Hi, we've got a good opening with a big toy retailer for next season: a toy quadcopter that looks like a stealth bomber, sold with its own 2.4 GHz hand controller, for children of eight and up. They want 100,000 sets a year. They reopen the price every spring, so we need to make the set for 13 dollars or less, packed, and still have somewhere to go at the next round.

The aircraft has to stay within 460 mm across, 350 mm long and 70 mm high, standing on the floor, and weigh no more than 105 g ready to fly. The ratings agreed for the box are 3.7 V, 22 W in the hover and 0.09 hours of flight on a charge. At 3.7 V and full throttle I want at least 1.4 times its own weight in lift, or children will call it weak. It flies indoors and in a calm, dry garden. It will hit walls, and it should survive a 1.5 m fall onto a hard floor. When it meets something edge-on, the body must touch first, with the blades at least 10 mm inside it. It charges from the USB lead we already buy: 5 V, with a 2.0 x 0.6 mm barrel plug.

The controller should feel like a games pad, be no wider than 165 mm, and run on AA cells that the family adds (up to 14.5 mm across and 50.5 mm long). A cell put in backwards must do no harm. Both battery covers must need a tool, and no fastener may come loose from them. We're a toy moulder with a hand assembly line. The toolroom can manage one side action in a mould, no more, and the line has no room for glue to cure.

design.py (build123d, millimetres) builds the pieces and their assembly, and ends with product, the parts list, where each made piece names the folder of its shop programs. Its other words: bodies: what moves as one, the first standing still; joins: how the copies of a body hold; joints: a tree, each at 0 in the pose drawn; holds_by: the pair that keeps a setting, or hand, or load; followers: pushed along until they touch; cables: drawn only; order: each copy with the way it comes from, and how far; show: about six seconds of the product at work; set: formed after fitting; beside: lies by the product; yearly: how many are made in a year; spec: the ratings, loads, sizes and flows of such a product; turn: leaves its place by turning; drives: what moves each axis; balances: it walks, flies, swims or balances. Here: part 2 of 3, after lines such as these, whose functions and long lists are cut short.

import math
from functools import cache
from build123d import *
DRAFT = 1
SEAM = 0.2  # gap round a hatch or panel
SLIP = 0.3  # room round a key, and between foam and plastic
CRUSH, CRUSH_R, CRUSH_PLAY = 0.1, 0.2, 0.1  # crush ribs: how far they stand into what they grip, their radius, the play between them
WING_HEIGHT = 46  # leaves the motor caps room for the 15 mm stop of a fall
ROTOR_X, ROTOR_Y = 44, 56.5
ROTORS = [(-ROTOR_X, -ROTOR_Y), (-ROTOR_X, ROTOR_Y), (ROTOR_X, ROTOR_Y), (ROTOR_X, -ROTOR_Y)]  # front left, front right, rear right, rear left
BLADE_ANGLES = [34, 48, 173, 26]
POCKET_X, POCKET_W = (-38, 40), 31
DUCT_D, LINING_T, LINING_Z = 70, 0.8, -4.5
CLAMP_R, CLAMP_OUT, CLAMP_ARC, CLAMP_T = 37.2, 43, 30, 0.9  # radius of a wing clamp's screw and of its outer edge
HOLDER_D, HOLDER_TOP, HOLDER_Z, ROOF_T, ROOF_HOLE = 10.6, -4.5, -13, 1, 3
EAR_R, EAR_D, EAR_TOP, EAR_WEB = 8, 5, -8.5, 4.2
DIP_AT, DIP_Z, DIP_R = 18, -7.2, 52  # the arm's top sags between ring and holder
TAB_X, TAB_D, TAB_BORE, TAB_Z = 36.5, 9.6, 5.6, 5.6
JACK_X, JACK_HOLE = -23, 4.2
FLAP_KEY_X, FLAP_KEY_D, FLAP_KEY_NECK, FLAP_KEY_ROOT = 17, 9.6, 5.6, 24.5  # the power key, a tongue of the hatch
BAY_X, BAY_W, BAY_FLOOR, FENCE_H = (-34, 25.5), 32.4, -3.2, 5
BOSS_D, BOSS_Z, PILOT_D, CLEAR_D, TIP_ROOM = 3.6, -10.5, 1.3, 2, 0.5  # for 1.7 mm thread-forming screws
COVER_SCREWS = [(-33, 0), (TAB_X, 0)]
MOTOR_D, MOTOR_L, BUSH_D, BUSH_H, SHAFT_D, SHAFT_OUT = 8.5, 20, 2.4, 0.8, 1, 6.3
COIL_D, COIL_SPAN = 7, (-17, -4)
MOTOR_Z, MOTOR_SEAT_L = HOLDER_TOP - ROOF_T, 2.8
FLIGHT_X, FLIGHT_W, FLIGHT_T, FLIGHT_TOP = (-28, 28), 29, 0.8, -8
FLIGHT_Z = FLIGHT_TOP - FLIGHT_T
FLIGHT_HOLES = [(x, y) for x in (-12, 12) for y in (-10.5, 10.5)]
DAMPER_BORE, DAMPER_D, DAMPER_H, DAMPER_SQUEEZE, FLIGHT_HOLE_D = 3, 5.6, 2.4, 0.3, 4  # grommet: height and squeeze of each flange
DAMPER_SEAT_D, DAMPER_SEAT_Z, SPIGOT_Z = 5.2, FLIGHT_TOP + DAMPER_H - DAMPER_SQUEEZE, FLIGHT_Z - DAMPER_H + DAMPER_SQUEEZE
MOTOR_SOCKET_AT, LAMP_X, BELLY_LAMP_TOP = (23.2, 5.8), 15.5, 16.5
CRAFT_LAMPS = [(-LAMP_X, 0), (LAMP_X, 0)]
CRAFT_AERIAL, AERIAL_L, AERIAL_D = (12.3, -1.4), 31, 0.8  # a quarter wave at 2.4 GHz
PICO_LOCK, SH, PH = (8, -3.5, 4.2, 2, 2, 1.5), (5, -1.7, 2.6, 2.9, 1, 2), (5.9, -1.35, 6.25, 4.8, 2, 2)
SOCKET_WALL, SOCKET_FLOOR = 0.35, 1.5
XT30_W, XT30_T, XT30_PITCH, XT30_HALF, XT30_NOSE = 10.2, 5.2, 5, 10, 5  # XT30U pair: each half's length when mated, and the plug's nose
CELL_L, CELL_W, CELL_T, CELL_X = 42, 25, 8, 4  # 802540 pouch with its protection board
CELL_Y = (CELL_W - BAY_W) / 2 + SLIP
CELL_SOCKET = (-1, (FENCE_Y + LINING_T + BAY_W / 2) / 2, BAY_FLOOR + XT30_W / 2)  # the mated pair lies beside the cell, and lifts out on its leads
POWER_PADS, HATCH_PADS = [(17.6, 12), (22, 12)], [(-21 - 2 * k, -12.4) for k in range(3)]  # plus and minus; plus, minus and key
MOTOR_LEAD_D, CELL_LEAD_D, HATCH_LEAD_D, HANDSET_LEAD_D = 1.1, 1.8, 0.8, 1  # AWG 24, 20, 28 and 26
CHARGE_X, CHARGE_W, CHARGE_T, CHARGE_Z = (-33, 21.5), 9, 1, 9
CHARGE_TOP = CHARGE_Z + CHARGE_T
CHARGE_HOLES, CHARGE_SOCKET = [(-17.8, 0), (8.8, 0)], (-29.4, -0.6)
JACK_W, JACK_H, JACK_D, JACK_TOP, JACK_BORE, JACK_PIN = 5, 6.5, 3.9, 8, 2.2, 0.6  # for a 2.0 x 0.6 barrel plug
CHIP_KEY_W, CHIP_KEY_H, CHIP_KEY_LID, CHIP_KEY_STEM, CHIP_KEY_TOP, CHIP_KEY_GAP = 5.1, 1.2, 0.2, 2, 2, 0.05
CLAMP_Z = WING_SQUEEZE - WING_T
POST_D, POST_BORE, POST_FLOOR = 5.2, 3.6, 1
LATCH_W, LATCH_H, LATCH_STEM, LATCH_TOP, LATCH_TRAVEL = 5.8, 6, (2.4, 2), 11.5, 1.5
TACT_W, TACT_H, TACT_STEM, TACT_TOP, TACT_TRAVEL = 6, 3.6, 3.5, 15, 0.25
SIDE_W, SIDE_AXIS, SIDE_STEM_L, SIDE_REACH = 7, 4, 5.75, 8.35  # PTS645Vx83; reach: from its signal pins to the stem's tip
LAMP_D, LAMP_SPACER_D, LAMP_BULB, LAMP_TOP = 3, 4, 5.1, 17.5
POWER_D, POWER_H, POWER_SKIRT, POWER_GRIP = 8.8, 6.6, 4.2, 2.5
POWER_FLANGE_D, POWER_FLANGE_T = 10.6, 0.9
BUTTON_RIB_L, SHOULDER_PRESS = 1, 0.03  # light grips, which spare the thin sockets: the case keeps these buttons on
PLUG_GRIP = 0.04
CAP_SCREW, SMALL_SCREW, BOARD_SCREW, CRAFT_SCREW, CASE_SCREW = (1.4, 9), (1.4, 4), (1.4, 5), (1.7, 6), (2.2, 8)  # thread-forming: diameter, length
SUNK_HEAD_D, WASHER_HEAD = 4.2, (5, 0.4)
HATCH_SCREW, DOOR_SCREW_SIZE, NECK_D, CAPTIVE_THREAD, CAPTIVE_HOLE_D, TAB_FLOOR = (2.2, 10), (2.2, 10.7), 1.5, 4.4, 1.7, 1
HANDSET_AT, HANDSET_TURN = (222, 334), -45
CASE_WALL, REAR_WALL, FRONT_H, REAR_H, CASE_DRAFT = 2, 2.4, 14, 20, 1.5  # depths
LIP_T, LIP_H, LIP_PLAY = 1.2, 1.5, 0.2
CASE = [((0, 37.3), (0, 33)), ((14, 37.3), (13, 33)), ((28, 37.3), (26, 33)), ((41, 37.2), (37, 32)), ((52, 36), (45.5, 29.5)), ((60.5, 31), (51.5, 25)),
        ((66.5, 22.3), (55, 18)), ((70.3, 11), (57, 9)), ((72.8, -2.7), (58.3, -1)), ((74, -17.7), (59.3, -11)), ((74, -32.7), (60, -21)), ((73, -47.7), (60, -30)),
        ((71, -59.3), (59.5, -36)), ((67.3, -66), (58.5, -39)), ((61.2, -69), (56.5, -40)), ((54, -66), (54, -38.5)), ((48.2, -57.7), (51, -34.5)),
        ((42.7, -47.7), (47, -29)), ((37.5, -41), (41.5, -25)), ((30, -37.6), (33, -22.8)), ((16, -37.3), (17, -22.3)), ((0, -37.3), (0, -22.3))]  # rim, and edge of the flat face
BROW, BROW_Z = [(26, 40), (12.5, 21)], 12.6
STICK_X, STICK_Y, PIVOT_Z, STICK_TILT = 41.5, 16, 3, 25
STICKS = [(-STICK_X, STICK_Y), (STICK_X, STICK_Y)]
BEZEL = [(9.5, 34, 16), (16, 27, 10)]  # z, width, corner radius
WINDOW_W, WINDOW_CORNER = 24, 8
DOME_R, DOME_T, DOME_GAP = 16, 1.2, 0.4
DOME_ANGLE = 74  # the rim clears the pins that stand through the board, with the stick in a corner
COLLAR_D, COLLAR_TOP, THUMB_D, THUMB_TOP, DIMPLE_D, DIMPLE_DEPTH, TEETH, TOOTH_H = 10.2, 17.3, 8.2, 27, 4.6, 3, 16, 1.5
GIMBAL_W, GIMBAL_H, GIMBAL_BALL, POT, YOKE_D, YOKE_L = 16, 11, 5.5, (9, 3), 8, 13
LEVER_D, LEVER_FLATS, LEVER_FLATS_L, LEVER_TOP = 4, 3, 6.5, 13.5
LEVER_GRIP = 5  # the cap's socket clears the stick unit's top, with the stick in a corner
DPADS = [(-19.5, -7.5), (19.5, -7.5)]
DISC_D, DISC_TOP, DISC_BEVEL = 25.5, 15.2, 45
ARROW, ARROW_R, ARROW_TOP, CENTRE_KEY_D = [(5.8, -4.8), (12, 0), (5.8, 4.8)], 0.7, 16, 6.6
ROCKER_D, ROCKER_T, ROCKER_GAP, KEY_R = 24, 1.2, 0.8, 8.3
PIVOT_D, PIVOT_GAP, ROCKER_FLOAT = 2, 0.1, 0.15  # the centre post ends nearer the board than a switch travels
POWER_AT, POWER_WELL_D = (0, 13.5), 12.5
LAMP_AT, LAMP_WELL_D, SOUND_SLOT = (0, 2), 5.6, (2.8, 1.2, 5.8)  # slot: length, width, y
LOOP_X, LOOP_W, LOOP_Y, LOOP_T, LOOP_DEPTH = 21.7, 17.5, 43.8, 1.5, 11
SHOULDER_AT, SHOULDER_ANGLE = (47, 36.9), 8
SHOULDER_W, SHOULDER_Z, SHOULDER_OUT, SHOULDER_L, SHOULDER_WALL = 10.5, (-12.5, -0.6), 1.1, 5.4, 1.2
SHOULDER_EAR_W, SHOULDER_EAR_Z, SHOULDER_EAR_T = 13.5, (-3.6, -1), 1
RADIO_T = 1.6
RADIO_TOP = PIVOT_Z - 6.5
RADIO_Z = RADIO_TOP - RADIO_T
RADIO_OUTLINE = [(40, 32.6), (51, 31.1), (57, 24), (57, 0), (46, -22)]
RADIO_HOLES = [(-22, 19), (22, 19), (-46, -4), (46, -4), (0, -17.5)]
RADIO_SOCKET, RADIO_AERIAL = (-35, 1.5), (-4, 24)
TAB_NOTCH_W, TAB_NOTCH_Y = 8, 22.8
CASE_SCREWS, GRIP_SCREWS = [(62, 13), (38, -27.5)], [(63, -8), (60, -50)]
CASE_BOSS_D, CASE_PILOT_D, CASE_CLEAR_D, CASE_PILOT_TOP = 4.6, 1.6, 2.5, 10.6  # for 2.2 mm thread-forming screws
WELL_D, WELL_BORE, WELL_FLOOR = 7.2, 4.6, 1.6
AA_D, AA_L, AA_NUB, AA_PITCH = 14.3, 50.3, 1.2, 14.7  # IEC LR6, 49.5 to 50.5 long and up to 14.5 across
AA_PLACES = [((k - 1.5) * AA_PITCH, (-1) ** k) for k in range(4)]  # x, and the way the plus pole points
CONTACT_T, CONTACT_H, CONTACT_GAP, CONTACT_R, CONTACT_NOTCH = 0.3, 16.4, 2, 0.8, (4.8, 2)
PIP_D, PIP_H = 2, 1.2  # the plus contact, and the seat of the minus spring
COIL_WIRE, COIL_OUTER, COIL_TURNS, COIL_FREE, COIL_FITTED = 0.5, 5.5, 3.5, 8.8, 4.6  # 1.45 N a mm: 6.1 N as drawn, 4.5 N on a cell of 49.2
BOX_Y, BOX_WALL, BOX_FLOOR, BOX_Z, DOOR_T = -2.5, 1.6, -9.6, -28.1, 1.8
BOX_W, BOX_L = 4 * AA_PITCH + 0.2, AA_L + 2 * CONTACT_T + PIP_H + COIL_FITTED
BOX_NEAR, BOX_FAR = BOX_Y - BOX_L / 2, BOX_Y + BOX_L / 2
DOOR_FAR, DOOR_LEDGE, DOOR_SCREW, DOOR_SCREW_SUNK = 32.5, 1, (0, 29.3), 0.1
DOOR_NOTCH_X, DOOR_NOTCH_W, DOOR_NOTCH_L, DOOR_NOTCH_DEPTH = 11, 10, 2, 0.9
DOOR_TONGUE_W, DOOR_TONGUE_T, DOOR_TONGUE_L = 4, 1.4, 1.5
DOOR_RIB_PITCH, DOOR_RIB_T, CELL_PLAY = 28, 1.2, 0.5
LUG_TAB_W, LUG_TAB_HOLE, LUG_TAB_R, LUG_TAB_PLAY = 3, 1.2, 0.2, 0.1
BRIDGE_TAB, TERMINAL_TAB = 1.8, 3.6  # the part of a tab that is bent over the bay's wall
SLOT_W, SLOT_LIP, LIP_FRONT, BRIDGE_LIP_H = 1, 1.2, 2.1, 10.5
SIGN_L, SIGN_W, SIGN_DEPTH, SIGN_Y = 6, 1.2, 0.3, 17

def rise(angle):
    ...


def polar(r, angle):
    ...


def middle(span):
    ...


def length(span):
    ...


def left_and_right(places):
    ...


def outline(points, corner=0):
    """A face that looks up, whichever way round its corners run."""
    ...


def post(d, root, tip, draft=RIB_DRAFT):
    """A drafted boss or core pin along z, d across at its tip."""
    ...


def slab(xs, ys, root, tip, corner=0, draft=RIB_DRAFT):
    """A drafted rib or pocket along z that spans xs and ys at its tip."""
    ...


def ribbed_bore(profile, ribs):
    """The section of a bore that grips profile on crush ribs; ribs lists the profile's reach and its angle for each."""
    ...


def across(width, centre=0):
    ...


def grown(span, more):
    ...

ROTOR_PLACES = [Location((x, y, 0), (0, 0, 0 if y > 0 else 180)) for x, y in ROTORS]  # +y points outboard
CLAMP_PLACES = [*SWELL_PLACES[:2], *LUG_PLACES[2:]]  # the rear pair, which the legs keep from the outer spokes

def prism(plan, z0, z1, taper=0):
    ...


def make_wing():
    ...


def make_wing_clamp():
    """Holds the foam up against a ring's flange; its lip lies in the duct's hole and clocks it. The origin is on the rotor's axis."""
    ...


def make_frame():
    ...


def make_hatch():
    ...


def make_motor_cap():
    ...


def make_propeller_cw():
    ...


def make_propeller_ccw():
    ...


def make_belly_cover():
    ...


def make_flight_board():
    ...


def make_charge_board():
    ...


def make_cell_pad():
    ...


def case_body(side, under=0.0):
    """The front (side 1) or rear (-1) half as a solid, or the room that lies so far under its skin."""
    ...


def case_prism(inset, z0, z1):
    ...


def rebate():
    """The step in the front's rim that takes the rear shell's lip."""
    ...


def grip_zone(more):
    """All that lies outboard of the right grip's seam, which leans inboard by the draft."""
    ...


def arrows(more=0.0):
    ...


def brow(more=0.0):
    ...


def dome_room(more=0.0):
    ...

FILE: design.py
def screw_boss(place, foot):
    """A boss that hangs from the front, with its pilot hole."""
    stub = post(CASE_BOSS_D, 2 * LIP_H, foot).moved(Location(place))
    boss = post(CASE_BOSS_D, FRONT_H, foot).moved(Location(place)) & case_body(1, CASE_WALL * 0.8)
    return boss + stub - post(CASE_PILOT_D, foot - 1, CASE_PILOT_TOP).moved(Location(place))


def make_front_shell():
    ceiling = FRONT_H - CASE_WALL
    with BuildPart() as shell:
        add(case_body(1))
        # stick bezels, pad discs and the sunk brow
        for stick in STICKS:
            for z, width, corner in BEZEL:
                with BuildSketch(Plane((*stick, z))):
                    RectangleRounded(width, width, corner)
            loft()
        with Locations(*DPADS):
            add(post(DISC_D, ceiling + 0.5, DISC_TOP, DISC_BEVEL))
        add(prism(brow(), BROW_Z, FRONT_H + 1, -30), mode=Mode.SUBTRACT)
        add(case_body(1, CASE_WALL) - prism(brow(CASE_WALL), BROW_Z - CASE_WALL, FRONT_H), mode=Mode.SUBTRACT)
        add(rebate(), mode=Mode.SUBTRACT)
        # windows for sticks, keys, button, lamp and buzzer
        add(dome_room(), mode=Mode.SUBTRACT)
        for stick in STICKS:
            add(slab(across(WINDOW_W, stick[0]), across(WINDOW_W, stick[1]), BEZEL[1][0] + 1, ceiling - 1, WINDOW_CORNER, DRAFT), mode=Mode.SUBTRACT)
        with Locations(*DPADS):
            add(post(ROCKER_D + 2 * SLIP, ceiling - 2, ROCKER_PIVOT + ROCKER_GAP, 3), mode=Mode.SUBTRACT)
            add(prism(arrows(SLIP), ceiling, ARROW_TOP), mode=Mode.SUBTRACT)
        with Locations(POWER_AT):
            add(post(POWER_D + 2 * SLIP, FRONT_H + 1, ceiling - 0.1), mode=Mode.SUBTRACT)
            add(post(POWER_WELL_D - 2, FRONT_H + 0.5, FRONT_H - 0.9, 48), mode=Mode.SUBTRACT)
        with Locations(LAMP_AT):
            add(post(LAMP_D + 2 * SLIP, FRONT_H + 1, ceiling - 0.1), mode=Mode.SUBTRACT)
            add(post(LAMP_WELL_D - 1.6, FRONT_H + 0.5, FRONT_H - 0.8, 45), mode=Mode.SUBTRACT)
        add(slab(across(SOUND_SLOT[1]), across(SOUND_SLOT[0], SOUND_SLOT[2]), FRONT_H + 1, ceiling - 0.1, 0.5), mode=Mode.SUBTRACT)
        # bosses for the board and the rear shell
        add([screw_boss(place, RADIO_TOP) for place in RADIO_HOLES])
        add([screw_boss(place, 0) for place in left_and_right(CASE_SCREWS)])
        add([grip_zone(SEAM / 2), grip_zone(SEAM / 2).mirror(Plane.YZ)], mode=Mode.SUBTRACT)
    return shell.part


@cache
def make_right_grip():
    with BuildPart() as grip:
        add(case_body(1))
        add(case_body(1, CASE_WALL), mode=Mode.SUBTRACT)
        add(rebate(), mode=Mode.SUBTRACT)
        add(grip_zone(-SEAM / 2), mode=Mode.INTERSECT)
        add([screw_boss(place, 0) for place in GRIP_SCREWS])
    return grip.part


def make_left_grip():
    with BuildPart() as grip:
        add(mirror(make_right_grip(), Plane.YZ, mode=Mode.PRIVATE))
    return grip.part


SHOULDERS = [Location((side * SHOULDER_AT[0], SHOULDER_AT[1], 0), (0, 0, -side * SHOULDER_ANGLE)) for side in (-1, 1)]  # +y points out of the rim
DOOR_Z = BOX_Z + DOOR_T
SHELL_SCREWS = left_and_right(CASE_SCREWS + GRIP_SCREWS)
TERMINALS = [-1.5 * AA_PITCH, 1.5 * AA_PITCH]


def shoulder_notches():
    """The opening of each shoulder button, and the recess behind it for the button's ears."""
    notch = slab(across(SHOULDER_W + 2 * SLIP), (-SHOULDER_L, 2), LIP_H + 1, SHOULDER_Z[0] - SLIP, 0, DRAFT)
    recess = slab(across(SHOULDER_EAR_W + 2 * SLIP), (-SHOULDER_L - 1, SHOULDER_OUT - SHOULDER_L + SHOULDER_EAR_T + SLIP), LIP_H + 1, SHOULDER_EAR_Z[0] - SLIP)
    return [place * (notch + recess) for place in SHOULDERS]


def tongue_windows(more=0.0, reach=BOX_WALL + 1):
    return [Plane.XZ.offset(-BOX_NEAR) * slab(across(DOOR_TONGUE_W + 2 * SLIP, x), (DOOR_Z, DOOR_Z + DOOR_TONGUE_T + SLIP), reach, -more, 0, DRAFT) for x in (-AA_PITCH, AA_PITCH)]


def contact_guides():
    """The lips behind which the contacts slide down the bay's end walls. They stand out beyond the pips, so that the flat end of a reversed cell makes no contact."""
    ribs, stem = [], CONTACT_GAP - 0.5
    for wall, way, bridges in ((BOX_NEAR, 1, (-1, 1)), (BOX_FAR, -1, (0,))):
        for k in range(-2, 3):
            x, top = k * AA_PITCH, BOX_FLOOR - (BRIDGE_LIP_H if k in bridges else CONTACT_H)
            ribs.append(slab(across(stem, x), (wall - way * 0.5, wall + way * (SLOT_W + 0.5)), BOX_FLOOR + 0.5, top, 0, 0.5))
            ribs.append(slab(across(stem + 2 * SLOT_LIP, x), (wall + way * (SLOT_W + 0.15), wall + way * LIP_FRONT), BOX_FLOOR + 0.5, top, 0, 0.5))
    return ribs


def polarity_marks():
    """A plus and a minus under each cell."""
    with BuildSketch() as marks:
        for x, plus in AA_PLACES:
            with Locations(*[(x, y) for y in across(2 * SIGN_Y, BOX_Y)]):
                Rectangle(SIGN_L, SIGN_W)
            with Locations((x, BOX_Y + plus * SIGN_Y)):
                Rectangle(SIGN_W, SIGN_L)
    return prism(marks.sketch, BOX_FLOOR, BOX_FLOOR + SIGN_DEPTH)


def make_rear_shell():
    inside = BOX_FLOOR + BOX_WALL
    with BuildPart() as room:
        add(case_body(-1, REAR_WALL))
        add(slab(across(BOX_W), (BOX_FAR, DOOR_FAR - 0.6), inside, DOOR_Z + BOX_WALL + 0.6))
        add(slab(across(BOX_W + 2 * BOX_WALL), grown((BOX_NEAR, BOX_FAR), BOX_WALL), BOX_Z, inside, 2), mode=Mode.SUBTRACT)
    with BuildPart() as bay:
        add(slab(across(BOX_W), (BOX_NEAR, BOX_FAR), BOX_Z - 1, BOX_FLOOR, 0, 0.5))
        add(contact_guides(), mode=Mode.SUBTRACT)
    with BuildPart() as shell:
        add(case_body(-1))
        add(case_prism(LIP_T + LIP_PLAY, 0, LIP_H))
        add(slab(across(BOX_W + 2 * (DOOR_LEDGE + 1.2)), (BOX_NEAR - BOX_WALL - 0.3, DOOR_FAR + 1.2), BOX_FLOOR, BOX_Z, 2, DRAFT))
        # the two loops on the top edge
        for x in (-LOOP_X, LOOP_X):
            loop = slab(across(LOOP_W, x), (CASE[0][0][1] - CASE_WALL - 2, LOOP_Y), 0, -LOOP_DEPTH, 1.8)
            add(loop - slab(across(LOOP_W - 2 * LOOP_T, x), (0, LOOP_Y - LOOP_T), -LOOP_DEPTH - 1, 0.1, 0.6))
        add(room.part, mode=Mode.SUBTRACT)
        add(shoulder_notches(), mode=Mode.SUBTRACT)
        # battery bay, the seat of its door with a notch for a nail, and the slots for the contacts' tabs
        with Locations(DOOR_SCREW):
            tip = BOX_Z + DOOR_SCREW_SUNK + DOOR_SCREW_SIZE[1]
            add(post(CASE_BOSS_D + 1.5, DOOR_Z + 0.5, tip + TIP_ROOM + 1))
            add(post(CASE_CLEAR_D, DOOR_Z - 1, tip - CAPTIVE_THREAD), mode=Mode.SUBTRACT)
            add(post(CASE_PILOT_D, DOOR_Z, tip + TIP_ROOM), mode=Mode.SUBTRACT)
        add(bay.part, mode=Mode.SUBTRACT)
        add(polarity_marks(), mode=Mode.SUBTRACT)
        add(slab(across(DOOR_NOTCH_W, DOOR_NOTCH_X), across(2 * DOOR_NOTCH_L, DOOR_FAR), BOX_Z - 1, DOOR_Z + DOOR_NOTCH_DEPTH, 0, 3), mode=Mode.SUBTRACT)
        add(slab(across(BOX_W + 2 * DOOR_LEDGE), (BOX_NEAR, DOOR_FAR), BOX_Z - 1, DOOR_Z, 1, 3), mode=Mode.SUBTRACT)
        add(tongue_windows(0.5), mode=Mode.SUBTRACT)
        for x, _ in AA_PLACES:
            for ys in ((BOX_NEAR, BOX_NEAR + SLOT_W + 0.1), (BOX_FAR - SLOT_W - 0.1, BOX_FAR)):
                add(slab(across(LUG_TAB_W + 2 * SLIP, x), ys, BOX_FLOOR - 0.5, inside + 0.5, 0, 0), mode=Mode.SUBTRACT)
        # screw wells
        for place in SHELL_SCREWS:
            add(post(WELL_D, -REAR_H, 0).moved(Location(place)) & case_body(-1, CASE_WALL / 2))
        with Locations(*SHELL_SCREWS):
            add(post(WELL_BORE, -REAR_H - 1, -WELL_FLOOR), mode=Mode.SUBTRACT)
            add(post(CASE_CLEAR_D, -WELL_FLOOR - 1, 1), mode=Mode.SUBTRACT)
    return shell.part


def make_battery_door():
    with BuildPart() as door:
        add(slab(across(BOX_W + 2 * (DOOR_LEDGE - SEAM)), grown((BOX_NEAR, DOOR_FAR), -SEAM), DOOR_Z, BOX_Z, 1, 3))
        for x in (-AA_PITCH, AA_PITCH):
            add(slab(across(DOOR_TONGUE_W, x), (BOX_NEAR - DOOR_TONGUE_L, BOX_NEAR + 3), DOOR_Z, DOOR_Z + DOOR_TONGUE_T + 0.1, 0, 3))
        for y in across(DOOR_RIB_PITCH, BOX_Y):
            add(slab(across(BOX_W - 2), across(DOOR_RIB_T, y), DOOR_Z, BOX_FLOOR - AA_D - CELL_PLAY))
        with Locations(Location((*DOOR_SCREW, BOX_Z), (180, 0, 0))):
            CounterSinkHole(CAPTIVE_HOLE_D / 2, SUNK_HEAD_D / 2 + DOOR_SCREW_SUNK, DOOR_T, 90)
    return door.part


def make_stick_cap():
    socket = LEVER_TOP - LEVER_GRIP
    with BuildPart() as cap:
        with BuildSketch(Plane.XZ):
            Circle(DOME_R)
            Circle(DOME_R - DOME_T, mode=Mode.SUBTRACT)
            split(bisect_by=Plane.YZ)
            split(bisect_by=Plane.XZ.offset(-polar(DOME_R, DOME_ANGLE)[0]), keep=Keep.BOTTOM)
        revolve(axis=Axis.Z)
        add(post(COLLAR_D - 0.6, DOME_R - 1.5, COLLAR_TOP, 10))
        add(post(THUMB_D, COLLAR_TOP - 1, THUMB_TOP, DRAFT))
        chamfer(cap.edges().sort_by(Axis.Z)[-1], 0.5)
        add(post(DIMPLE_D - 1, THUMB_TOP + 0.1, THUMB_TOP - DIMPLE_DEPTH, 9), mode=Mode.SUBTRACT)
        # the toothed crown on which the thumb rests
        with BuildPart(mode=Mode.PRIVATE) as notch:
            for r, deep in ((DIMPLE_D / 2 - 0.6, TOOTH_H / 3), (THUMB_D / 2 + 0.6, TOOTH_H)):
                half = r * rise(0.7 * 180 / TEETH)
                with BuildSketch(Plane.YZ.offset(r)):
                    add(outline([(0, THUMB_TOP - deep), (half, THUMB_TOP + 0.05), (-half, THUMB_TOP + 0.05)]))
            loft(ruled=True)
        with PolarLocations(0, TEETH):
            add(notch.part, mode=Mode.SUBTRACT)
        # socket for the lever's flatted end
        add(post(LEVER_D + 3.8, DOME_R - 0.8, socket, DRAFT))
        with BuildSketch(mode=Mode.PRIVATE) as flatted:
            Circle(LEVER_D / 2)
            Rectangle(LEVER_D + 1, LEVER_FLATS, mode=Mode.INTERSECT)
        ribs = [((LEVER_FLATS if k % 2 else LEVER_D) / 2, 90 * k) for k in range(4)]
        add(prism(ribbed_bore(flatted.sketch, ribs), socket, LEVER_TOP), mode=Mode.SUBTRACT)
        add(post(LEVER_FLATS - 0.4, LEVER_TOP - 0.1, THUMB_TOP - DIMPLE_DEPTH - 1.6), mode=Mode.SUBTRACT)
    return cap.part


ROCKER_Z = RADIO_TOP + TACT_TOP
ROCKER_PIVOT = ROCKER_Z + ROCKER_T
ROUND_STEM, SQUARE_STEM, CHIP_STEM = Circle(TACT_STEM / 2), Rectangle(*LATCH_STEM), Circle(CHIP_KEY_STEM / 2)


def make_direction_pad():
    with BuildPart() as pad:
        add(post(ROCKER_D - 0.2, 0, ROCKER_T, 3))
        add(post(CENTRE_KEY_D + 2, ROCKER_T, ROCKER_T + ROCKER_GAP - ROCKER_FLOAT, 3))
        with BuildSketch(Plane.XY.offset(ROCKER_T)):
            add(arrows())
        extrude(amount=ARROW_TOP - ROCKER_PIVOT, taper=DRAFT)
        fillet(pad.edges().group_by(Axis.Z)[-1], 0.3)
        add(post(CENTRE_KEY_D - 2, -0.1, ARROW_TOP - ROCKER_Z - ROCKER_T, DRAFT), mode=Mode.SUBTRACT)
        # the post on which the pad rocks, so that opposite switches cannot close together
        add(post(PIVOT_D, ARROW_TOP - ROCKER_PIVOT + 0.1, PIVOT_GAP - TACT_TOP, 0.5))
        fillet(pad.edges().sort_by(Axis.Z)[0], 0.45 * PIVOT_D)
        with PolarLocations(KEY_R, 4):
            add(post(TACT_STEM - 1.4, -0.1, ARROW_TOP - ROCKER_Z - ROCKER_T, DRAFT), mode=Mode.SUBTRACT)
    return pad.part


def make_power_button():
    """z = 0 on top of the switch's stem."""
    with BuildPart() as button:
        add(post(POWER_D - 0.2, POWER_H - POWER_SKIRT, POWER_H, DRAFT))
        fillet(button.edges().sort_by(Axis.Z)[-1], 1.2)
        add(post(POWER_FLANGE_D, POWER_H - POWER_SKIRT, POWER_H - POWER_SKIRT + POWER_FLANGE_T, DRAFT))  # keeps it behind its hole
        add(post(POWER_D - 2.2, 0, POWER_H - 1.3, DRAFT), mode=Mode.SUBTRACT)
        add(slab(*[across(side + 2.3) for side in LATCH_STEM], POWER_H - 1, -POWER_GRIP, 1.1, 0.5))
        add(prism(ribbed_bore(SQUARE_STEM, [(LATCH_STEM[k % 2] / 2, 90 * k) for k in range(4)]), 0, -BUTTON_RIB_L), mode=Mode.SUBTRACT)
        add(slab(*[across(side + 2 * CRUSH_PLAY + 0.02) for side in LATCH_STEM], -POWER_GRIP, -BUTTON_RIB_L), mode=Mode.SUBTRACT)
        add(post(LATCH_STEM[1] - 0.5, -0.1, POWER_H - 1.3), mode=Mode.SUBTRACT)
    return button.part


def make_shoulder_button():
    """z points out of the rim; x = y = 0 on the switch's axis."""
    tall, ears = ([z - (RADIO_Z - SIDE_AXIS) for z in span] for span in (SHOULDER_Z, SHOULDER_EAR_Z))
    back, crown = SHOULDER_OUT - SHOULDER_L, SHOULDER_OUT - SHOULDER_WALL
    with BuildPart() as button:
        add(slab(across(SHOULDER_W - 0.2), grown(tall, -0.1), back, SHOULDER_OUT, 1.8, DRAFT))
        fillet(button.edges().group_by(Axis.Z)[-1], 1)
        add(slab(across(SHOULDER_EAR_W), ears, back, back + SHOULDER_EAR_T, 0, DRAFT))  # ears behind the shell's wall
        add(slab(across(SHOULDER_W - 0.2 - 2 * SHOULDER_WALL), grown(tall, -0.1 - SHOULDER_WALL), back - 1, crown, 0.6, DRAFT), mode=Mode.SUBTRACT)
        add(post(TACT_STEM + 2.1, crown + 0.5, crown - POWER_GRIP, DRAFT))
        with BuildSketch(Plane.XY.offset(crown)):
            Circle((TACT_STEM - SHOULDER_PRESS) / 2)
        extrude(amount=-POWER_GRIP, mode=Mode.SUBTRACT)
        add(post(TACT_STEM - 0.2, crown - POWER_GRIP - 0.1, crown - POWER_GRIP + 0.4, 30), mode=Mode.SUBTRACT)
    return button.part


def make_radio_board():
    with BuildPart() as board:
        with BuildSketch():
            add(outline(RADIO_OUTLINE + [(-x, y) for x, y in RADIO_OUTLINE[::-1]]))
            with Locations(*RADIO_HOLES):
                Circle(CASE_CLEAR_D / 2, mode=Mode.SUBTRACT)
            # notches that keep the board clear of the terminals' tabs
            with Locations(*[(x, TAB_NOTCH_Y) for x in TERMINALS]):
                RectangleRounded(TAB_NOTCH_W, 20, 1, align=(Align.CENTER, Align.MIN), mode=Mode.SUBTRACT)
        extrude(amount=RADIO_T)
    return board.part


TAB_KNEE = BOX_WALL + LUG_TAB_PLAY - LUG_TAB_R
TAB_BEND = math.pi / 2 * (LUG_TAB_R + CONTACT_T / 2)


def contact_cells(cells):
    return [(k - (cells - 1) / 2) * AA_PITCH for k in range(cells)]


def contact(cells, leg, bent=True):
    """A plate with a pip and a tab for each cell; y runs from the bay's floor to the door, z toward the cells.
    The tabs pass through the floor and are then bent over the bay's wall."""
    with BuildPart() as plate:
        with BuildSketch():
            RectangleRounded(cells * AA_PITCH - CONTACT_GAP, CONTACT_H, CONTACT_R, align=(Align.CENTER, Align.MIN))
            if cells > 1:  # room for the door's tongue, and for the lip between the cells
                with Locations((0, CONTACT_H)):
                    Rectangle(*CONTACT_NOTCH, align=(Align.CENTER, Align.MAX), mode=Mode.SUBTRACT)
                Rectangle(CONTACT_GAP, 2 * (BRIDGE_LIP_H + 0.5), mode=Mode.SUBTRACT)
        extrude(amount=CONTACT_T)
        for x in contact_cells(cells):
            with Locations((x, AA_D / 2)):
                add(post(PIP_D, CONTACT_T, CONTACT_T + PIP_H, 45))
                add(post(PIP_D, 0, PIP_H, 45), mode=Mode.SUBTRACT)
            with BuildLine(Plane.YZ.offset(x)) as tab:
                shank = Line((0, CONTACT_T / 2), (-TAB_KNEE - (0 if bent else TAB_BEND + leg), CONTACT_T / 2))
                if bent:
                    knee = JernArc(shank @ 1, shank % 1, LUG_TAB_R + CONTACT_T / 2, 90)
                    Line(knee @ 1, knee @ 1 + (knee % 1) * leg)
            with BuildSketch(Plane.XZ):
                with Locations((x, CONTACT_T / 2)):
                    Rectangle(LUG_TAB_W, CONTACT_T)
            sweep(path=tab.line)
            if cells == 1:  # eye for the lead
                eye = leg - LUG_TAB_HOLE - 0.1
                with BuildSketch(Plane((x, -TAB_KNEE, -LUG_TAB_R - eye), z_dir=(0, -1, 0)) if bent else Plane((x, -TAB_KNEE - TAB_BEND - eye, 0))):
                    Circle(LUG_TAB_HOLE / 2)
                extrude(amount=1, mode=Mode.SUBTRACT)
    return plate.part


def make_bridge_contact():
    return contact(2, BRIDGE_TAB)


def make_terminal_contact():
    return contact(1, TERMINAL_TAB)


def make_cell_spring():
    with BuildPart() as coil:
        with BuildSketch():
            Circle(COIL_OUTER / 2)
            Circle(COIL_OUTER / 2 - COIL_WIRE, mode=Mode.SUBTRACT)
        extrude(amount=COIL_FITTED)
    return coil.part


# ---- Bought parts ----
UP = (Align.CENTER, Align.CENTER, Align.MIN)
DOWN = (Align.CENTER, Align.CENTER, Align.MAX)


def make_motor_can():
    with BuildPart() as can:
        Cylinder(MOTOR_D / 2, MOTOR_L, align=DOWN)
        fillet(can.edges().filter_by(GeomType.CIRCLE), 0.3)
        Cylinder(BUSH_D / 2, BUSH_H, align=UP)
        with Locations((0, 0, BUSH_H)):
            Cylinder(SHAFT_D / 2 + 0.02, MOTOR_L, align=DOWN, mode=Mode.SUBTRACT)
        with Locations((0, 0, middle(COIL_SPAN))):
            Cylinder(COIL_D / 2 + 0.15, length(COIL_SPAN) + 0.2, mode=Mode.SUBTRACT)
    return can.part


def make_motor_shaft():
    with BuildPart() as shaft:
        with Locations((0, 0, SHAFT_OUT)):
            Cylinder(SHAFT_D / 2, SHAFT_OUT + MOTOR_L - BUSH_H - 0.05, align=DOWN)
        with Locations((0, 0, middle(COIL_SPAN))):
            Cylinder(COIL_D / 2, length(COIL_SPAN))
    return shaft.part


def make_screw(d, long):
    """Thread-forming pan head screw with a cross recess."""
    head_d, head_h = round(1.9 * d, 1), round(0.83 * d, 2)
    with BuildPart() as screw:
        Cylinder(head_d / 2, head_h, align=UP)
        chamfer(screw.edges().sort_by(Axis.Z)[-1], 0.3 * d)
        Cylinder(d / 2, long - 0.8 * d, align=DOWN)
        with Locations((0, 0, -long)):
            Cone(0.1 * d, d / 2, 0.8 * d, align=UP)
        with Locations((0, 0, head_h)), PolarLocations(0, 2, 0, 180):
            Box(d, 0.2 * d, 0.4 * d, align=DOWN, mode=Mode.SUBTRACT)
    return screw.part

def make_board_screw():
    """Thread-forming screw with a washer head."""
    with BuildPart() as screw:
        add(make_screw(*BOARD_SCREW))
        Cylinder(WASHER_HEAD[0] / 2, WASHER_HEAD[1], align=UP)
    return screw.part


def neck(long, head):
    """What is turned off a captive screw between its head and its thread."""
    with BuildPart() as waste:
        with BuildSketch(Plane.XY.offset(-head)):
            Circle(CASE_CLEAR_D / 2)
            Circle(NECK_D / 2, mode=Mode.SUBTRACT)
        extrude(amount=head + CAPTIVE_THREAD - long)
    return waste.part


def make_hatch_screw():
    """Captive thread-forming screw with a pan head."""
    with BuildPart() as screw:
        add(make_screw(*HATCH_SCREW))
        add(neck(HATCH_SCREW[1], 0), mode=Mode.SUBTRACT)
    return screw.part


def make_door_screw():
    """Captive countersunk thread-forming screw; z = 0 on top of its head."""
    d, long = DOOR_SCREW_SIZE
    with BuildPart() as screw:
        Cylinder(d / 2, long, align=DOWN)
        add(neck(long, 0), mode=Mode.SUBTRACT)
        Cone(NECK_D / 2, SUNK_HEAD_D / 2, (SUNK_HEAD_D - NECK_D) / 2, align=DOWN)
        with PolarLocations(0, 2, 0, 180):
            Box(d, 0.2 * d, 0.3 * d, align=DOWN, mode=Mode.SUBTRACT)
    return screw.part


def make_damper():
    """A grommet with a flange on each face of the board; z = 0 in the middle of its waist."""
    with BuildPart() as grommet:
        with BuildSketch(Plane.XZ):
            with Locations(*[((DAMPER_BORE + DAMPER_D) / 4, z) for z in across(FLIGHT_T + DAMPER_H)]):
                RectangleRounded((DAMPER_D - DAMPER_BORE) / 2, DAMPER_H, 0.3)
            with Locations(((DAMPER_BORE + FLIGHT_HOLE_D) / 4, 0)):
                Rectangle((FLIGHT_HOLE_D - DAMPER_BORE) / 2, FLIGHT_T + DAMPER_H)
        revolve(axis=Axis.Z)
    return grommet.part


def make_flight_cell():
    with BuildPart() as pouch:
        Box(CELL_L, CELL_W, CELL_T, align=UP)
        fillet(pouch.edges().filter_by(Axis.X), 1.5)
    return pouch.part


def plug_section(size, more=0.0):
    """A side-entry plug seen from its leads, with the rib that keys it."""
    wide, _, _, high, _, _ = size
    with BuildSketch() as section:
        with Locations((0, high / 2)):
            Rectangle(wide - 2 * SOCKET_WALL + more, high - 2 * SOCKET_WALL + more)
            Rectangle(wide / 3, high / 2, align=(Align.CENTER, Align.MIN))
    return section.sketch


def make_socket(size):
    """Stands on z = 0 with its mouth toward -y; the plus pole is on the -x side."""
    wide, back, mouth, high, _, _ = size
    with BuildPart() as socket:
        with Locations((0, -(back + mouth) / 2)):
            Box(wide, mouth - back, high, align=UP)
        with BuildSketch(Plane.XZ.offset(back + SOCKET_FLOOR)):
            add(plug_section(size))
        extrude(amount=mouth - back, mode=Mode.SUBTRACT)
    return socket.part


def make_plug(size):
    _, back, mouth, _, _, out = size
    with BuildPart() as plug:
        with BuildSketch(Plane.XZ.offset(back + SOCKET_FLOOR)):
            add(plug_section(size, PLUG_GRIP))
        extrude(amount=mouth + out - back - SOCKET_FLOOR)
    return plug.part


def xt30_section(less=0.0):
    """Square on the plus side, which is -y, and round on the other."""
    with BuildSketch() as section:
        SlotOverall(XT30_W - less, XT30_T - less, rotation=90)
        Rectangle(XT30_T - less, (XT30_W - less) / 2, align=(Align.CENTER, Align.MAX))
    return section.sketch


def make_cell_socket():
    with BuildPart() as socket:
        extrude(xt30_section(), amount=XT30_HALF)
        extrude(xt30_section(1.2), amount=XT30_NOSE, mode=Mode.SUBTRACT)
    return socket.part


def make_cell_plug():
    with BuildPart() as plug:
        extrude(xt30_section(), amount=-XT30_HALF)
        extrude(xt30_section(1.2 - PLUG_GRIP), amount=XT30_NOSE)
    return plug.part


def make_charge_socket():
    with BuildPart() as jack:
        Box(JACK_W, JACK_W, JACK_H, align=UP)
        Cylinder(JACK_D / 2, JACK_TOP, align=UP)
        with Locations((0, 0, 0.8)):
            Cylinder(JACK_BORE / 2, JACK_TOP, align=UP, mode=Mode.SUBTRACT)
        Cylinder(JACK_PIN / 2, JACK_TOP - 1.5, align=UP)
    return jack.part


def make_lamp(top):
    with BuildPart() as lamp:
        Cylinder(LAMP_D / 2, top, align=UP)
        fillet(lamp.edges().sort_by(Axis.Z)[-1], LAMP_D / 2 - 0.1)
        Cylinder(LAMP_SPACER_D / 2, top - LAMP_BULB, align=UP)
    return lamp.part


def switch_case(width, high, stem, travel, lid=0.5):
    """A push switch's case; the stem's collar travels in the room under its lid."""
    with BuildPart() as case:
        Box(width, width, high, align=UP)
        with Locations((0, 0, high - lid)):
            Box(width - 1.5, width - 1.5, 2 * lid + travel, align=DOWN, mode=Mode.SUBTRACT)
            extrude(offset(stem, 0.05, mode=Mode.PRIVATE).moved(Location((0, 0, high - lid))), amount=lid, mode=Mode.SUBTRACT)
    return case.part


def switch_stem(width, high, stem, top, lid=0.5):
    with BuildPart() as plunger:
        with Locations((0, 0, high - lid)):
            Box(width - 1.6, width - 1.6, 2 * lid, align=DOWN)
        extrude(stem.moved(Location((0, 0, high - lid))), amount=top - high + lid)
    return plunger.part


def make_shoulder_switch():
    """Its foot, toward +y, stands on the board."""
    with BuildPart() as case:
        add(switch_case(SIDE_W, TACT_H, ROUND_STEM, TACT_TRAVEL))
        with Locations((0, SIDE_AXIS)):
            Box(SIDE_W, SIDE_AXIS - SIDE_W / 2, TACT_H, align=(Align.CENTER, Align.MAX, Align.MIN))
    return case.part


def make_gimbal():
    """Two-axis stick unit with its two potentiometers; z = 0 at the pivot."""
    floor = RADIO_TOP - PIVOT_Z
    with BuildPart() as unit:
        with Locations((0, 0, floor)):
            Box(GIMBAL_W, GIMBAL_W, GIMBAL_H, align=UP)
            with PolarLocations((GIMBAL_W + POT[1]) / 2, 2, 180, 180):
                Box(POT[1], POT[0], GIMBAL_H - 0.5, align=UP)
        Cylinder(YOKE_D / 2 + 0.05, YOKE_L + 0.1, rotation=(0, 90, 0), mode=Mode.SUBTRACT)
        add(lever_way(across(LEVER_D / math.cos(math.radians(STICK_TILT)) + 0.05), STICK_TILT), mode=Mode.SUBTRACT)
    return unit.part


def lever_way(span, tilt):
    """The square funnel through which a lever swings."""
    return slab(span, span, GIMBAL_H, 0, 0, tilt)


def make_yoke():
    with BuildPart() as yoke:
        Cylinder(YOKE_D / 2, YOKE_L, rotation=(0, 90, 0))
        Cylinder(GIMBAL_BALL / 2 + 0.05, LEVER_D + 0.5, rotation=(90, 0, 0), mode=Mode.SUBTRACT)
        slot = lever_way(across(LEVER_D / math.cos(math.radians(STICK_TILT))), STICK_TILT)
        add(slot & slab(across(YOKE_L), across(LEVER_D + 0.1), GIMBAL_H, 0, 0, 0), mode=Mode.SUBTRACT)
    return yoke.part


def make_lever():
    with BuildPart() as lever:
        Cylinder(GIMBAL_BALL / 2, LEVER_D + 0.4, rotation=(90, 0, 0))
        Cylinder(LEVER_D / 2, LEVER_TOP, align=UP)
        with Locations((0, 0, LEVER_TOP)), GridLocations(1, LEVER_FLATS + 1, 1, 2):
            Box(LEVER_D, 1, LEVER_FLATS_L, align=DOWN, mode=Mode.SUBTRACT)
    return lever.part


def make_aa_cell():
    with BuildPart() as cell:
        Cylinder(AA_D / 2, AA_L - AA_NUB, align=UP)
        chamfer(cell.edges().filter_by(GeomType.CIRCLE), 0.4)
        Cylinder(2.55, AA_L, align=UP)
    return cell.part


# ---- Where the pieces go ----
CRAFT = Location((0, 0, WING_HEIGHT))
HANDSET = Location((*HANDSET_AT, -BOX_Z), (0, 0, HANDSET_TURN))
FLIP = Location((0, 0, 0), (180, 0, 0))
KEYS = [(x + dx, y + dy) for x, y in DPADS for dx, dy in (polar(KEY_R, 90 * k) for k in range(4))]
SIDE_TIP_Y = SHOULDER_OUT - SHOULDER_WALL
SIDE_CASE_Y = SIDE_TIP_Y - SIDE_STEM_L - TACT_H


def on_craft(place, z=0.0):
    return CRAFT * Location((*place, z))


def on_handset(place, z=0.0):
    return HANDSET * Location((*place, z))


def on_rim(place, out):
    """On the axis of a shoulder switch, with z pointing out of the rim."""
    return HANDSET * place * Location(Plane((0, out, RADIO_Z - SIDE_AXIS), x_dir=(-1, 0, 0), z_dir=(0, 1, 0)))


def on_bay_wall(x, way):
    """Against an end wall of the battery bay, with z toward the cells."""
    return HANDSET * Location(Plane((x, BOX_Y - way * BOX_L / 2, BOX_FLOOR), x_dir=(way, 0, 0), z_dir=(0, way, 0)))


def under_board(place, z, mouth):
    """A side-entry socket that hangs under a board and opens toward mouth; its footprint and its leads are placed from this too."""
    return Location(Plane((*place, z), x_dir=(mouth[1], -mouth[0], 0), z_dir=(0, 0, -1)))


MOTOR_SOCKETS = [under_board((math.copysign(MOTOR_SOCKET_AT[0], x), math.copysign(MOTOR_SOCKET_AT[1], y)), FLIGHT_Z, (math.copysign(1, x), 0)) for x, y in ROTORS]
HATCH_SOCKET = under_board(CHARGE_SOCKET, CHARGE_Z, (0, -1))
HANDSET_SOCKET = under_board(RADIO_SOCKET, RADIO_Z, (-1, 0))
CELL_PAIR = Location(Plane(CELL_SOCKET, x_dir=(0, 1, 0), z_dir=(1, 0, 0)))

if __name__ == "__main__":
    can, shaft, cap, damper, clamp = make_motor_can(), make_motor_shaft(), make_motor_cap(), make_damper(), make_wing_clamp()
    reverse_can, reverse_shaft, clockwise, anticlockwise = make_motor_can(), make_motor_shaft(), make_propeller_cw(), make_propeller_ccw()
    cap_screw, small_screw, craft_screw, case_screw = [make_screw(*size) for size in (CAP_SCREW, SMALL_SCREW, CRAFT_SCREW, CASE_SCREW)]
    board_screw, motor_socket, motor_plug, belly_lamp = make_board_screw(), make_socket(PICO_LOCK), make_plug(PICO_LOCK), make_lamp(BELLY_LAMP_TOP)
    key_case, key_stem = switch_case(TACT_W, TACT_H, ROUND_STEM, TACT_TRAVEL), switch_stem(TACT_W, TACT_H, ROUND_STEM, TACT_TOP)
    side_case, side_stem = make_shoulder_switch(), switch_stem(SIDE_W, TACT_H, ROUND_STEM, TACT_H + SIDE_STEM_L)
    gimbal, yoke, lever = make_gimbal(), make_yoke(), make_lever()
    stick_cap, pad, shoulder = make_stick_cap(), make_direction_pad(), make_shoulder_button()
    bridge, terminal, spring, aa_cell = make_bridge_contact(), make_terminal_contact(), make_cell_spring(), make_aa_cell()
    hubs = [on_craft(place) * Location((0, 0, 0), (0, 0, angle)) for place, angle in zip(ROTORS, BLADE_ANGLES)]
    assembly = Compound(children=[
        CRAFT * make_frame(),  # Frame-1
        CRAFT * make_wing(),  # Wing-1
        CRAFT * make_hatch(),  # Hatch-1
        CRAFT * make_belly_cover(),  # Belly cover-1
        *[CRAFT * place * clamp for place in CLAMP_PLACES],  # Wing clamp
        *[CRAFT * place * Location((CLAMP_R, 0, CLAMP_Z - CLAMP_T)) * FLIP * small_screw for place in CLAMP_PLACES],  # Small screw
        *[on_craft(place, MOTOR_Z) * can for place in ROTORS[::2]],  # Motor
        *[on_craft(place, MOTOR_Z) * shaft for place in ROTORS[::2]],  # Motor shaft
        *[on_craft(place, MOTOR_Z) * reverse_can for place in ROTORS[1::2]],  # Reverse motor
        *[on_craft(place, MOTOR_Z) * reverse_shaft for place in ROTORS[1::2]],  # Reverse motor shaft
        *[CRAFT * place * cap for place in ROTOR_PLACES],  # Motor cap
        *[CRAFT * place * Location((0, EAR_R, EAR_TOP)) * cap_screw for place in ROTOR_PLACES],  # Cap screw
        *[hub * clockwise for hub in hubs[::2]],  # Clockwise propeller
        *[hub * anticlockwise for hub in hubs[1::2]],  # Anticlockwise propeller
        on_craft((0, 0), FLIGHT_Z) * make_flight_board(),  # Flight board-1
        *[on_craft(place, FLIGHT_Z + FLIGHT_T / 2) * damper for place in FLIGHT_HOLES],  # Damper
        *[on_craft(place, SPIGOT_Z) * FLIP * board_screw for place in FLIGHT_HOLES],  # Board screw
        *[on_craft(place, BOSS_Z - POST_FLOOR) * FLIP * craft_screw for place in COVER_SCREWS],  # Aircraft screw
        on_craft((TAB_X, 0), TAB_Z + TAB_FLOOR) * make_hatch_screw(),  # Hatch screw-1
        *[CRAFT * place * motor_socket for place in MOTOR_SOCKETS],  # Motor socket
        *[CRAFT * place * motor_plug for place in MOTOR_SOCKETS],  # Motor plug
        CRAFT * CELL_PAIR * make_cell_socket(),  # Cell socket-1
        CRAFT * CELL_PAIR * make_cell_plug(),  # Cell plug-1
        on_craft((CELL_X, CELL_Y), BAY_FLOOR) * make_flight_cell(),  # Flight cell-1
        on_craft((CELL_X, CELL_Y), BAY_FLOOR + CELL_T) * make_cell_pad(),  # Cell pad-1
        *[on_craft(place, FLIGHT_Z) * FLIP * belly_lamp for place in CRAFT_LAMPS],  # Belly lamp
        on_craft((0, 0), CHARGE_Z) * make_charge_board(),  # Charge board-1
        *[on_craft(place, CHARGE_Z) * FLIP * small_screw for place in CHARGE_HOLES],  # Small screw
        on_craft((JACK_X, 0), CHARGE_TOP) * make_charge_socket(),  # Charge socket-1
        on_craft((FLAP_KEY_X, 0), CHARGE_TOP) * switch_case(CHIP_KEY_W, CHIP_KEY_H, CHIP_STEM, TACT_TRAVEL, CHIP_KEY_LID),  # Hatch switch-1
        on_craft((FLAP_KEY_X, 0), CHARGE_TOP) * switch_stem(CHIP_KEY_W, CHIP_KEY_H, CHIP_STEM, CHIP_KEY_TOP, CHIP_KEY_LID),  # Hatch stem-1
        CRAFT * HATCH_SOCKET * make_socket(SH),  # Hatch socket-1
        CRAFT * HATCH_SOCKET * make_plug(SH),  # Hatch plug-1
        HANDSET * make_rear_shell(),  # Rear shell-1
        HANDSET * make_front_shell(),  # Front shell-1
        HANDSET * make_left_grip(),  # Left grip-1
        HANDSET * make_right_grip(),  # Right grip-1
        HANDSET * make_battery_door(),  # Battery door-1
        on_handset(DOOR_SCREW, BOX_Z + DOOR_SCREW_SUNK) * FLIP * make_door_screw(),  # Door screw-1
        on_handset((0, 0), RADIO_Z) * make_radio_board(),  # Radio board-1
        *[on_handset(place, RADIO_Z) * FLIP * case_screw for place in RADIO_HOLES],  # Handset screw
        *[on_handset(place, -WELL_FLOOR) * FLIP * case_screw for place in SHELL_SCREWS],  # Handset screw
        *[on_handset(place, PIVOT_Z) * gimbal for place in STICKS],  # Stick unit
        *[on_handset(place, PIVOT_Z) * yoke for place in STICKS],  # Stick yoke
        *[on_handset(place, PIVOT_Z) * lever for place in STICKS],  # Stick lever
        *[on_handset(place, PIVOT_Z) * stick_cap for place in STICKS],  # Stick cap
        *[on_handset(place, ROCKER_Z) * pad for place in DPADS],  # Direction pad
        *[on_handset(place, RADIO_TOP) * key_case for place in KEYS],  # Key switch
        *[on_handset(place, RADIO_TOP) * key_stem for place in KEYS],  # Key stem
        *[on_rim(place, SIDE_CASE_Y) * side_case for place in SHOULDERS],  # Shoulder switch
        *[on_rim(place, SIDE_CASE_Y) * side_stem for place in SHOULDERS],  # Shoulder stem
        *[on_rim(place, 0) * shoulder for place in SHOULDERS],  # Shoulder button
        on_handset(POWER_AT, RADIO_TOP) * switch_case(LATCH_W, LATCH_H, SQUARE_STEM, LATCH_TRAVEL),  # Power switch-1
        on_handset(POWER_AT, RADIO_TOP) * switch_stem(LATCH_W, LATCH_H, SQUARE_STEM, LATCH_TOP),  # Power stem-1
        on_handset(POWER_AT, RADIO_TOP + LATCH_TOP) * make_power_button(),  # Power button-1
        on_handset(LAMP_AT, RADIO_TOP) * make_lamp(LAMP_TOP),  # Pilot lamp-1
        HANDSET * HANDSET_SOCKET * make_socket(PH),  # Handset socket-1
        HANDSET * HANDSET_SOCKET * make_plug(PH),  # Handset plug-1
        *[on_bay_wall(x, way) * bridge for x, way in ((-AA_PITCH, 1), (0, -1), (AA_PITCH, 1))],  # Bridge contact
        *[on_bay_wall(x, -1) * terminal for x in TERMINALS],  # Terminal contact
        *[on_bay_wall(x, way) * Location((0, AA_D / 2, CONTACT_T)) * spring for x, way in AA_PLACES],  # Cell spring
        *[on_bay_wall(x, way) * Location((0, AA_D / 2, CONTACT_T + COIL_FITTED)) * aa_cell for x, way in AA_PLACES],  # AA cell
    ])


def point(frame, *place):
    return [round(v, 3) for v in (frame * Location(place)).position]


def way(frame, *direction):
    return [round(v, 5) for v in (frame * Location(direction)).position - frame.position]


def copies(piece, *numbers):
    return [f"{piece}-{n}" for n in numbers]


def lead(d, colour, *stations):
    """A wire through stations of (frame, place, direction)."""
    return {"d": d, "finish": f"{colour} plastic", "through": [["frame", point(frame, *place), way(frame, *direction)] for frame, place, direction in stations]}


def into_plug(frame, size, pole, poles=2):
    """The station at which a lead enters a side-entry plug; pole 0 is plus, and meets pin 1 of the socket."""
    _, _, mouth, high, pitch, out = size
    return frame, ((pole - (poles - 1) / 2) * pitch, -mouth - out, high / 2), (0, 1, 0)


def motor_lead(k, pole):
    """From the motor's end cap up the cap's chimney, along the arm and under the board into its plug.
    Pole 0 is plus: red on a clockwise motor, white on an anticlockwise one."""
    arm, beside, bend = CRAFT * ROTOR_PLACES[k], (pole - 0.5) * (MOTOR_LEAD_D + 0.1), 3.1 * MOTOR_LEAD_D
    end, run, chimney = MOTOR_Z - MOTOR_L, middle((HOLDER_Z, DIP_Z - LINING_T)), -6.6
    colour = [("red", "blue"), ("white", "black")][k % 2][pole]
    return lead(MOTOR_LEAD_D, colour,
                (arm, (beside, chimney + 2 * bend, end), (0, 0, -1)), (arm, (beside, chimney + bend, end - bend), (0, -1, 0)), (arm, (beside, chimney, end), (0, 0, 1)),
                (arm, (beside, chimney, run - bend), (0, 0, 1)), (arm, (beside, chimney - bend, run), (0, -1, 0)), (arm, (beside, POCKET_W / 2 - ROTOR_Y, run), (0, -1, 0)),
                into_plug(CRAFT * MOTOR_SOCKETS[k], PICO_LOCK, pole))


def cell_leads(pole):
    """From the cell round into its plug, and from the socket down to the flight board. Pole 0 is plus."""
    (x, y, z), pad, colour = CELL_SOCKET, POWER_PADS[pole], ("red", "black")[pole]
    front, pin, bend = CELL_X - CELL_L / 2, z + (pole - 0.5) * XT30_PITCH, 3.1 * CELL_LEAD_D + 1.5 * pole
    start = (front, y - 2 * bend, min(pin, BAY_FLOOR + CELL_T - 2))
    return [lead(CELL_LEAD_D, colour, (CRAFT, start, (-1, 0, 0)), (CRAFT, (front - bend - 1.5, y - bend, (start[2] + pin) / 2), (0, 1, 0)),
                 (CRAFT, (front - 1.5, y, pin), (1, 0, 0)), (CRAFT, (x - XT30_HALF, y, pin), (1, 0, 0))),
            lead(CELL_LEAD_D, colour, (CRAFT, (x + XT30_HALF, y, pin), (1, 0, 0)), (CRAFT, (pad[0] - bend, y, pin), (1, 0, 0)),
                 (CRAFT, (*pad, pin - bend), (0, 0, -1)), (CRAFT, (*pad, FLIGHT_TOP), (0, 0, -1)))]


def hatch_lead(pole):
    """From the flight board to the charge board, folded in the nose of the bay with the slack that lets the hatch be lifted off."""
    (x, y), bend = HATCH_PADS[pole], 3.05 * HATCH_LEAD_D
    plug = into_plug(CRAFT * HATCH_SOCKET, SH, pole, 3)
    lane, _, top = (HATCH_SOCKET * Location(plug[1])).position
    low, fold = top - 4 * bend, 4
    return lead(HATCH_LEAD_D, ("red", "black", "yellow")[pole],
                (CRAFT, (x, y, FLIGHT_TOP), (0, 0, 1)), (CRAFT, (x, y, low - bend), (0, 0, 1)), (CRAFT, (x, y + bend, low), (0, 1, 0)),
                (CRAFT, (lane, fold, low), (0, 1, 0)), (CRAFT, (lane, fold + bend, low + bend), (0, 0, 1)), (CRAFT, (lane, fold, low + 2 * bend), (0, -1, 0)),
                (CRAFT, (lane, y + bend, low + 2 * bend), (0, -1, 0)), (CRAFT, (lane, y, top - bend), (0, 0, 1)), (CRAFT, (lane, y + bend, top), (0, 1, 0)), plug)


def handset_lead(pole):
    """From the eye of a terminal's tab along the bay's far wall into the plug, in a loop that lets the shells be opened. Pole 0 is plus."""
    x, eye, bend = TERMINALS[pole], BOX_FAR + LUG_TAB_R + TERMINAL_TAB - LUG_TAB_HOLE - 0.1, 3.2 * HANDSET_LEAD_D
    tab = BOX_FLOOR + BOX_WALL + LUG_TAB_PLAY + CONTACT_T
    run, loop = tab - bend - 1.5 * pole, RADIO_SOCKET[0] - 17 + 2 * pole
    return lead(HANDSET_LEAD_D, ("red", "black")[pole],
                (HANDSET, (x, eye, tab), (0, 0, -1)), (HANDSET, (x - bend - 1.5 * pole, eye, run), (-1, 0, 0)), (HANDSET, (-BOX_W / 2 - 1, eye, run), (-1, 0, 0)),
                (HANDSET, (loop, RADIO_SOCKET[1] + 8, run), (0, -1, 0)), into_plug(HANDSET * HANDSET_SOCKET, PH, pole))


def aerial(frame, pad, z, high, heading):
    """A wire that rises from its pad and then lies level."""
    along = Vector(heading).normalized()
    knee, tip = (Vector(*pad, z + high) + along * run for run in (high, AERIAL_L - 0.6 * high))
    return lead(AERIAL_D, "white", (frame, (*pad, z), (0, 0, 1)), (frame, tuple(knee), tuple(along)), (frame, tuple(tip), tuple(along)))


ROTOR_NAMES = ["front left rotor", "front right rotor", "rear right rotor", "rear left rotor"]
PROPELLERS = ["Clockwise propeller-1", "Anticlockwise propeller-1", "Clockwise propeller-2", "Anticlockwise propeller-2"]
MOTORS = [[f"{hand}-{k}", f"{hand} shaft-{k}"] for k in (1, 2) for hand in ("Motor", "Reverse motor")]
CONTACTS = [*copies("Bridge contact", 1, 2, 3), *copies("Terminal contact", 2, 1)]  # the first four carry the springs
SIDES = ["left", "right"]
FOUR, TWO, EIGHT = range(1, 5), range(1, 3), range(1, 9)
ABOVE, BELOW = [0, 0, 1], [0, 0, -1]
BLACK, GLOSS = "#262628 plastic", "#141416 plastic"
ROCK = round(math.degrees(TACT_TRAVEL / (polar(KEY_R, HANDSET_TURN)[0] + TACT_STEM / 2)), 2)
TWIST = round(math.degrees(SLIP / ARROW[1][0]), 1)
MOTOR = "coreless DC motor 8520, 3.7 V 3.5 A, 14,500 rpm a volt, 0.32 ohm, 1 mm shaft, AWG 24 leads"
CW_MOTOR, CCW_MOTOR = f"{MOTOR}, clockwise with red on plus", f"{MOTOR}, anticlockwise with white on plus"
LATCH = "latching push switch 5.8 x 5.8, 30 V 0.1 A, with return spring"
TACT = "tactile switch 6 x 6 x 15, 12 V 50 mA"
SIDE_TACT = "right-angle tactile switch PTS645Vx83, 12 V 50 mA"
CHIP_TACT = "tactile switch TS-1187A, 5.1 x 5.1 x 2, 12 V 50 mA"
STICK = "self-centring two-axis joystick unit, 2 x 10 kilohm"


def moulded(folder, material, finish=BLACK):
    return {"folder": folder, "material": material, "finish": finish}


def board(folder):
    return {"folder": folder, "material": "FR4", "finish": "green plastic"}


def bought(name, material, finish, grams):
    return {"bought": name, "material": material, "finish": finish, "grams": grams}


def tapping(size):
    return {"bought": "TAPPING {}x{}".format(*size), "finish": "nickel"}


def special_screw(head, size, pitch, thread, grams):
    return {**bought("{} thread-forming screw {} x {}".format(head, *size), "steel", "nickel", grams),
            "threads": [{"male": True, "d": size[0], "pitch": -pitch, "from": [0, 0, thread - size[1]], "to": [0, 0, -size[1]]}]}


def put(names, side, travel=40, **more):
    return {"put": names, "from": side, "travel": travel, **more}


def plugged(name, frame, travel):
    return put([name], way(frame, 0, -1, 0), travel)


def swung(name, frame, hinge, axis, angle, *path):
    """A lid that is hooked in at a slant and swung shut."""
    return {"put": [name], "turn": {"at": point(frame, *hinge), "axis": way(frame, *axis), "angle": angle}, "path": [way(frame, *move) for move in path]}


def spin(turns):
    return {name: 360 * turns * (1 if k % 2 else -1) for k, name in enumerate(ROTOR_NAMES)}


product = {
    "name": "Flying-wing toy quadcopter with handset",
    "yearly": 100000,
    "balances": True,
    "pieces": {
        "Wing": moulded("wing", "foam", "#303031 plastic"),  # expanded polypropylene beads at 30 g a litre, 12 g in all
        "Frame": moulded("frame", "PP"),
        "Hatch": moulded("hatch", "PP"),
        "Belly cover": moulded("belly_cover", "PP"),
        "Wing clamp": moulded("wing_clamp", "PP"),
        "Motor cap": moulded("motor_cap", "PP"),
        "Clockwise propeller": moulded("propeller_cw", "PP"),
        "Anticlockwise propeller": moulded("propeller_ccw", "PP"),
        "Cell pad": {"folder": "cell_pad", "material": "foam", "finish": "dark grey plastic"},  # self-adhesive
        "Flight board": board("flight_board"),
        "Charge board": board("charge_board"),
        "Front shell": moulded("front_shell", "ABS"),
        "Rear shell": moulded("rear_shell", "ABS"),
        "Left grip": moulded("left_grip", "ABS"),
        "Right grip": moulded("right_grip", "ABS"),
        "Battery door": moulded("battery_door", "ABS"),
        "Stick cap": moulded("stick_cap", "ABS", GLOSS),
        "Power button": moulded("power_button", "ABS", GLOSS),
        "Direction pad": moulded("direction_pad", "ABS"),
        "Shoulder button": moulded("shoulder_button", "ABS"),
        "Radio board": board("radio_board"),
        "Bridge contact": {"folder": "bridge_contact", "material": "steel DC01", "finish": "nickel", "set": True},
        "Terminal contact": {"folder": "terminal_contact", "material": "steel DC01", "finish": "nickel", "set": True},
        "Cell spring": {"folder": "cell_spring", "material": "spring steel", "finish": "nickel"},
        "Motor": bought(CW_MOTOR, "steel", "nickel", 3.7),
        "Motor shaft": bought(CW_MOTOR, "copper", "steel", 1.2),
        "Reverse motor": bought(CCW_MOTOR, "steel", "nickel", 3.7),
        "Reverse motor shaft": bought(CCW_MOTOR, "copper", "steel", 1.2),
        "Flight cell": bought("lithium-ion pouch cell 802540, 3.7 V 650 mAh 30C, with protection board and its thermistor", "aluminium", "aluminium", 16.5),
        "Cell socket": bought("XT30U two-pole socket, 15 A, 30 A peak", "PA6", "yellow plastic", 0.7),
        "Cell plug": bought("XT30U two-pole plug, 15 A, 30 A peak", "PA6", "yellow plastic", 0.9),
        "Motor socket": bought("Molex Pico-Lock 2.0 two-pole socket, 6.5 A", "PA6", "black plastic", 0.15),
        "Motor plug": bought("Molex Pico-Lock 2.0 two-pole plug, 6.5 A", "PA6", "black plastic", 0.12),
        "Hatch socket": bought("JST SH three-pole socket, 1 A", "PA6", "white plastic", 0.08),
        "Hatch plug": bought("JST SH three-pole plug, 1 A", "PA6", "white plastic", 0.05),
        "Handset socket": bought("JST PH two-pole socket, 2 A", "PA6", "white plastic", 0.15),
        "Handset plug": bought("JST PH two-pole plug, 2 A", "PA6", "white plastic", 0.12),
        "Charge socket": bought("upright DC socket 2.0 x 0.6, 5 V 1 A", "PA6", "black plastic", 0.3),  # its USB lead is packed loose
        "Hatch switch": bought(CHIP_TACT, "PA6", "black plastic", 0.08),
        "Hatch stem": bought(CHIP_TACT, "brass", "brass", 0.02),
        "Belly lamp": bought("blue 3 mm LED on a spacer, 3 V 20 mA", "PC", "#3060e0 plastic", 0.2),
        "Pilot lamp": bought("red 3 mm LED on a spacer, 2 V 20 mA", "PC", "#b01418 plastic", 0.2),
        "Power switch": bought(LATCH, "PA6", "grey plastic", 0.25),
        "Power stem": bought(LATCH, "acetal (POM)", "blue plastic", 0.05),
        "Key switch": bought(TACT, "PA6", "black plastic", 0.25),
        "Key stem": bought(TACT, "PA6", "black plastic", 0.12),
        "Shoulder switch": bought(SIDE_TACT, "PA6", "black plastic", 0.4),
        "Shoulder stem": bought(SIDE_TACT, "PA6", "black plastic", 0.06),
        "Stick unit": bought(STICK, "steel", "zinc steel", 4),
        "Stick yoke": bought(STICK, "acetal (POM)", "white plastic", 0.5),
        "Stick lever": bought(STICK, "acetal (POM)", "black plastic", 0.5),
        "AA cell": {"bought": "CELL AA", "grams": 23},  # the buyer adds these
        "Damper": bought("anti-vibration grommet for a 4 mm hole, 30 Shore A", "silicone", "black rubber", 0.1),
        "Cap screw": tapping(CAP_SCREW),
        "Small screw": tapping(SMALL_SCREW),
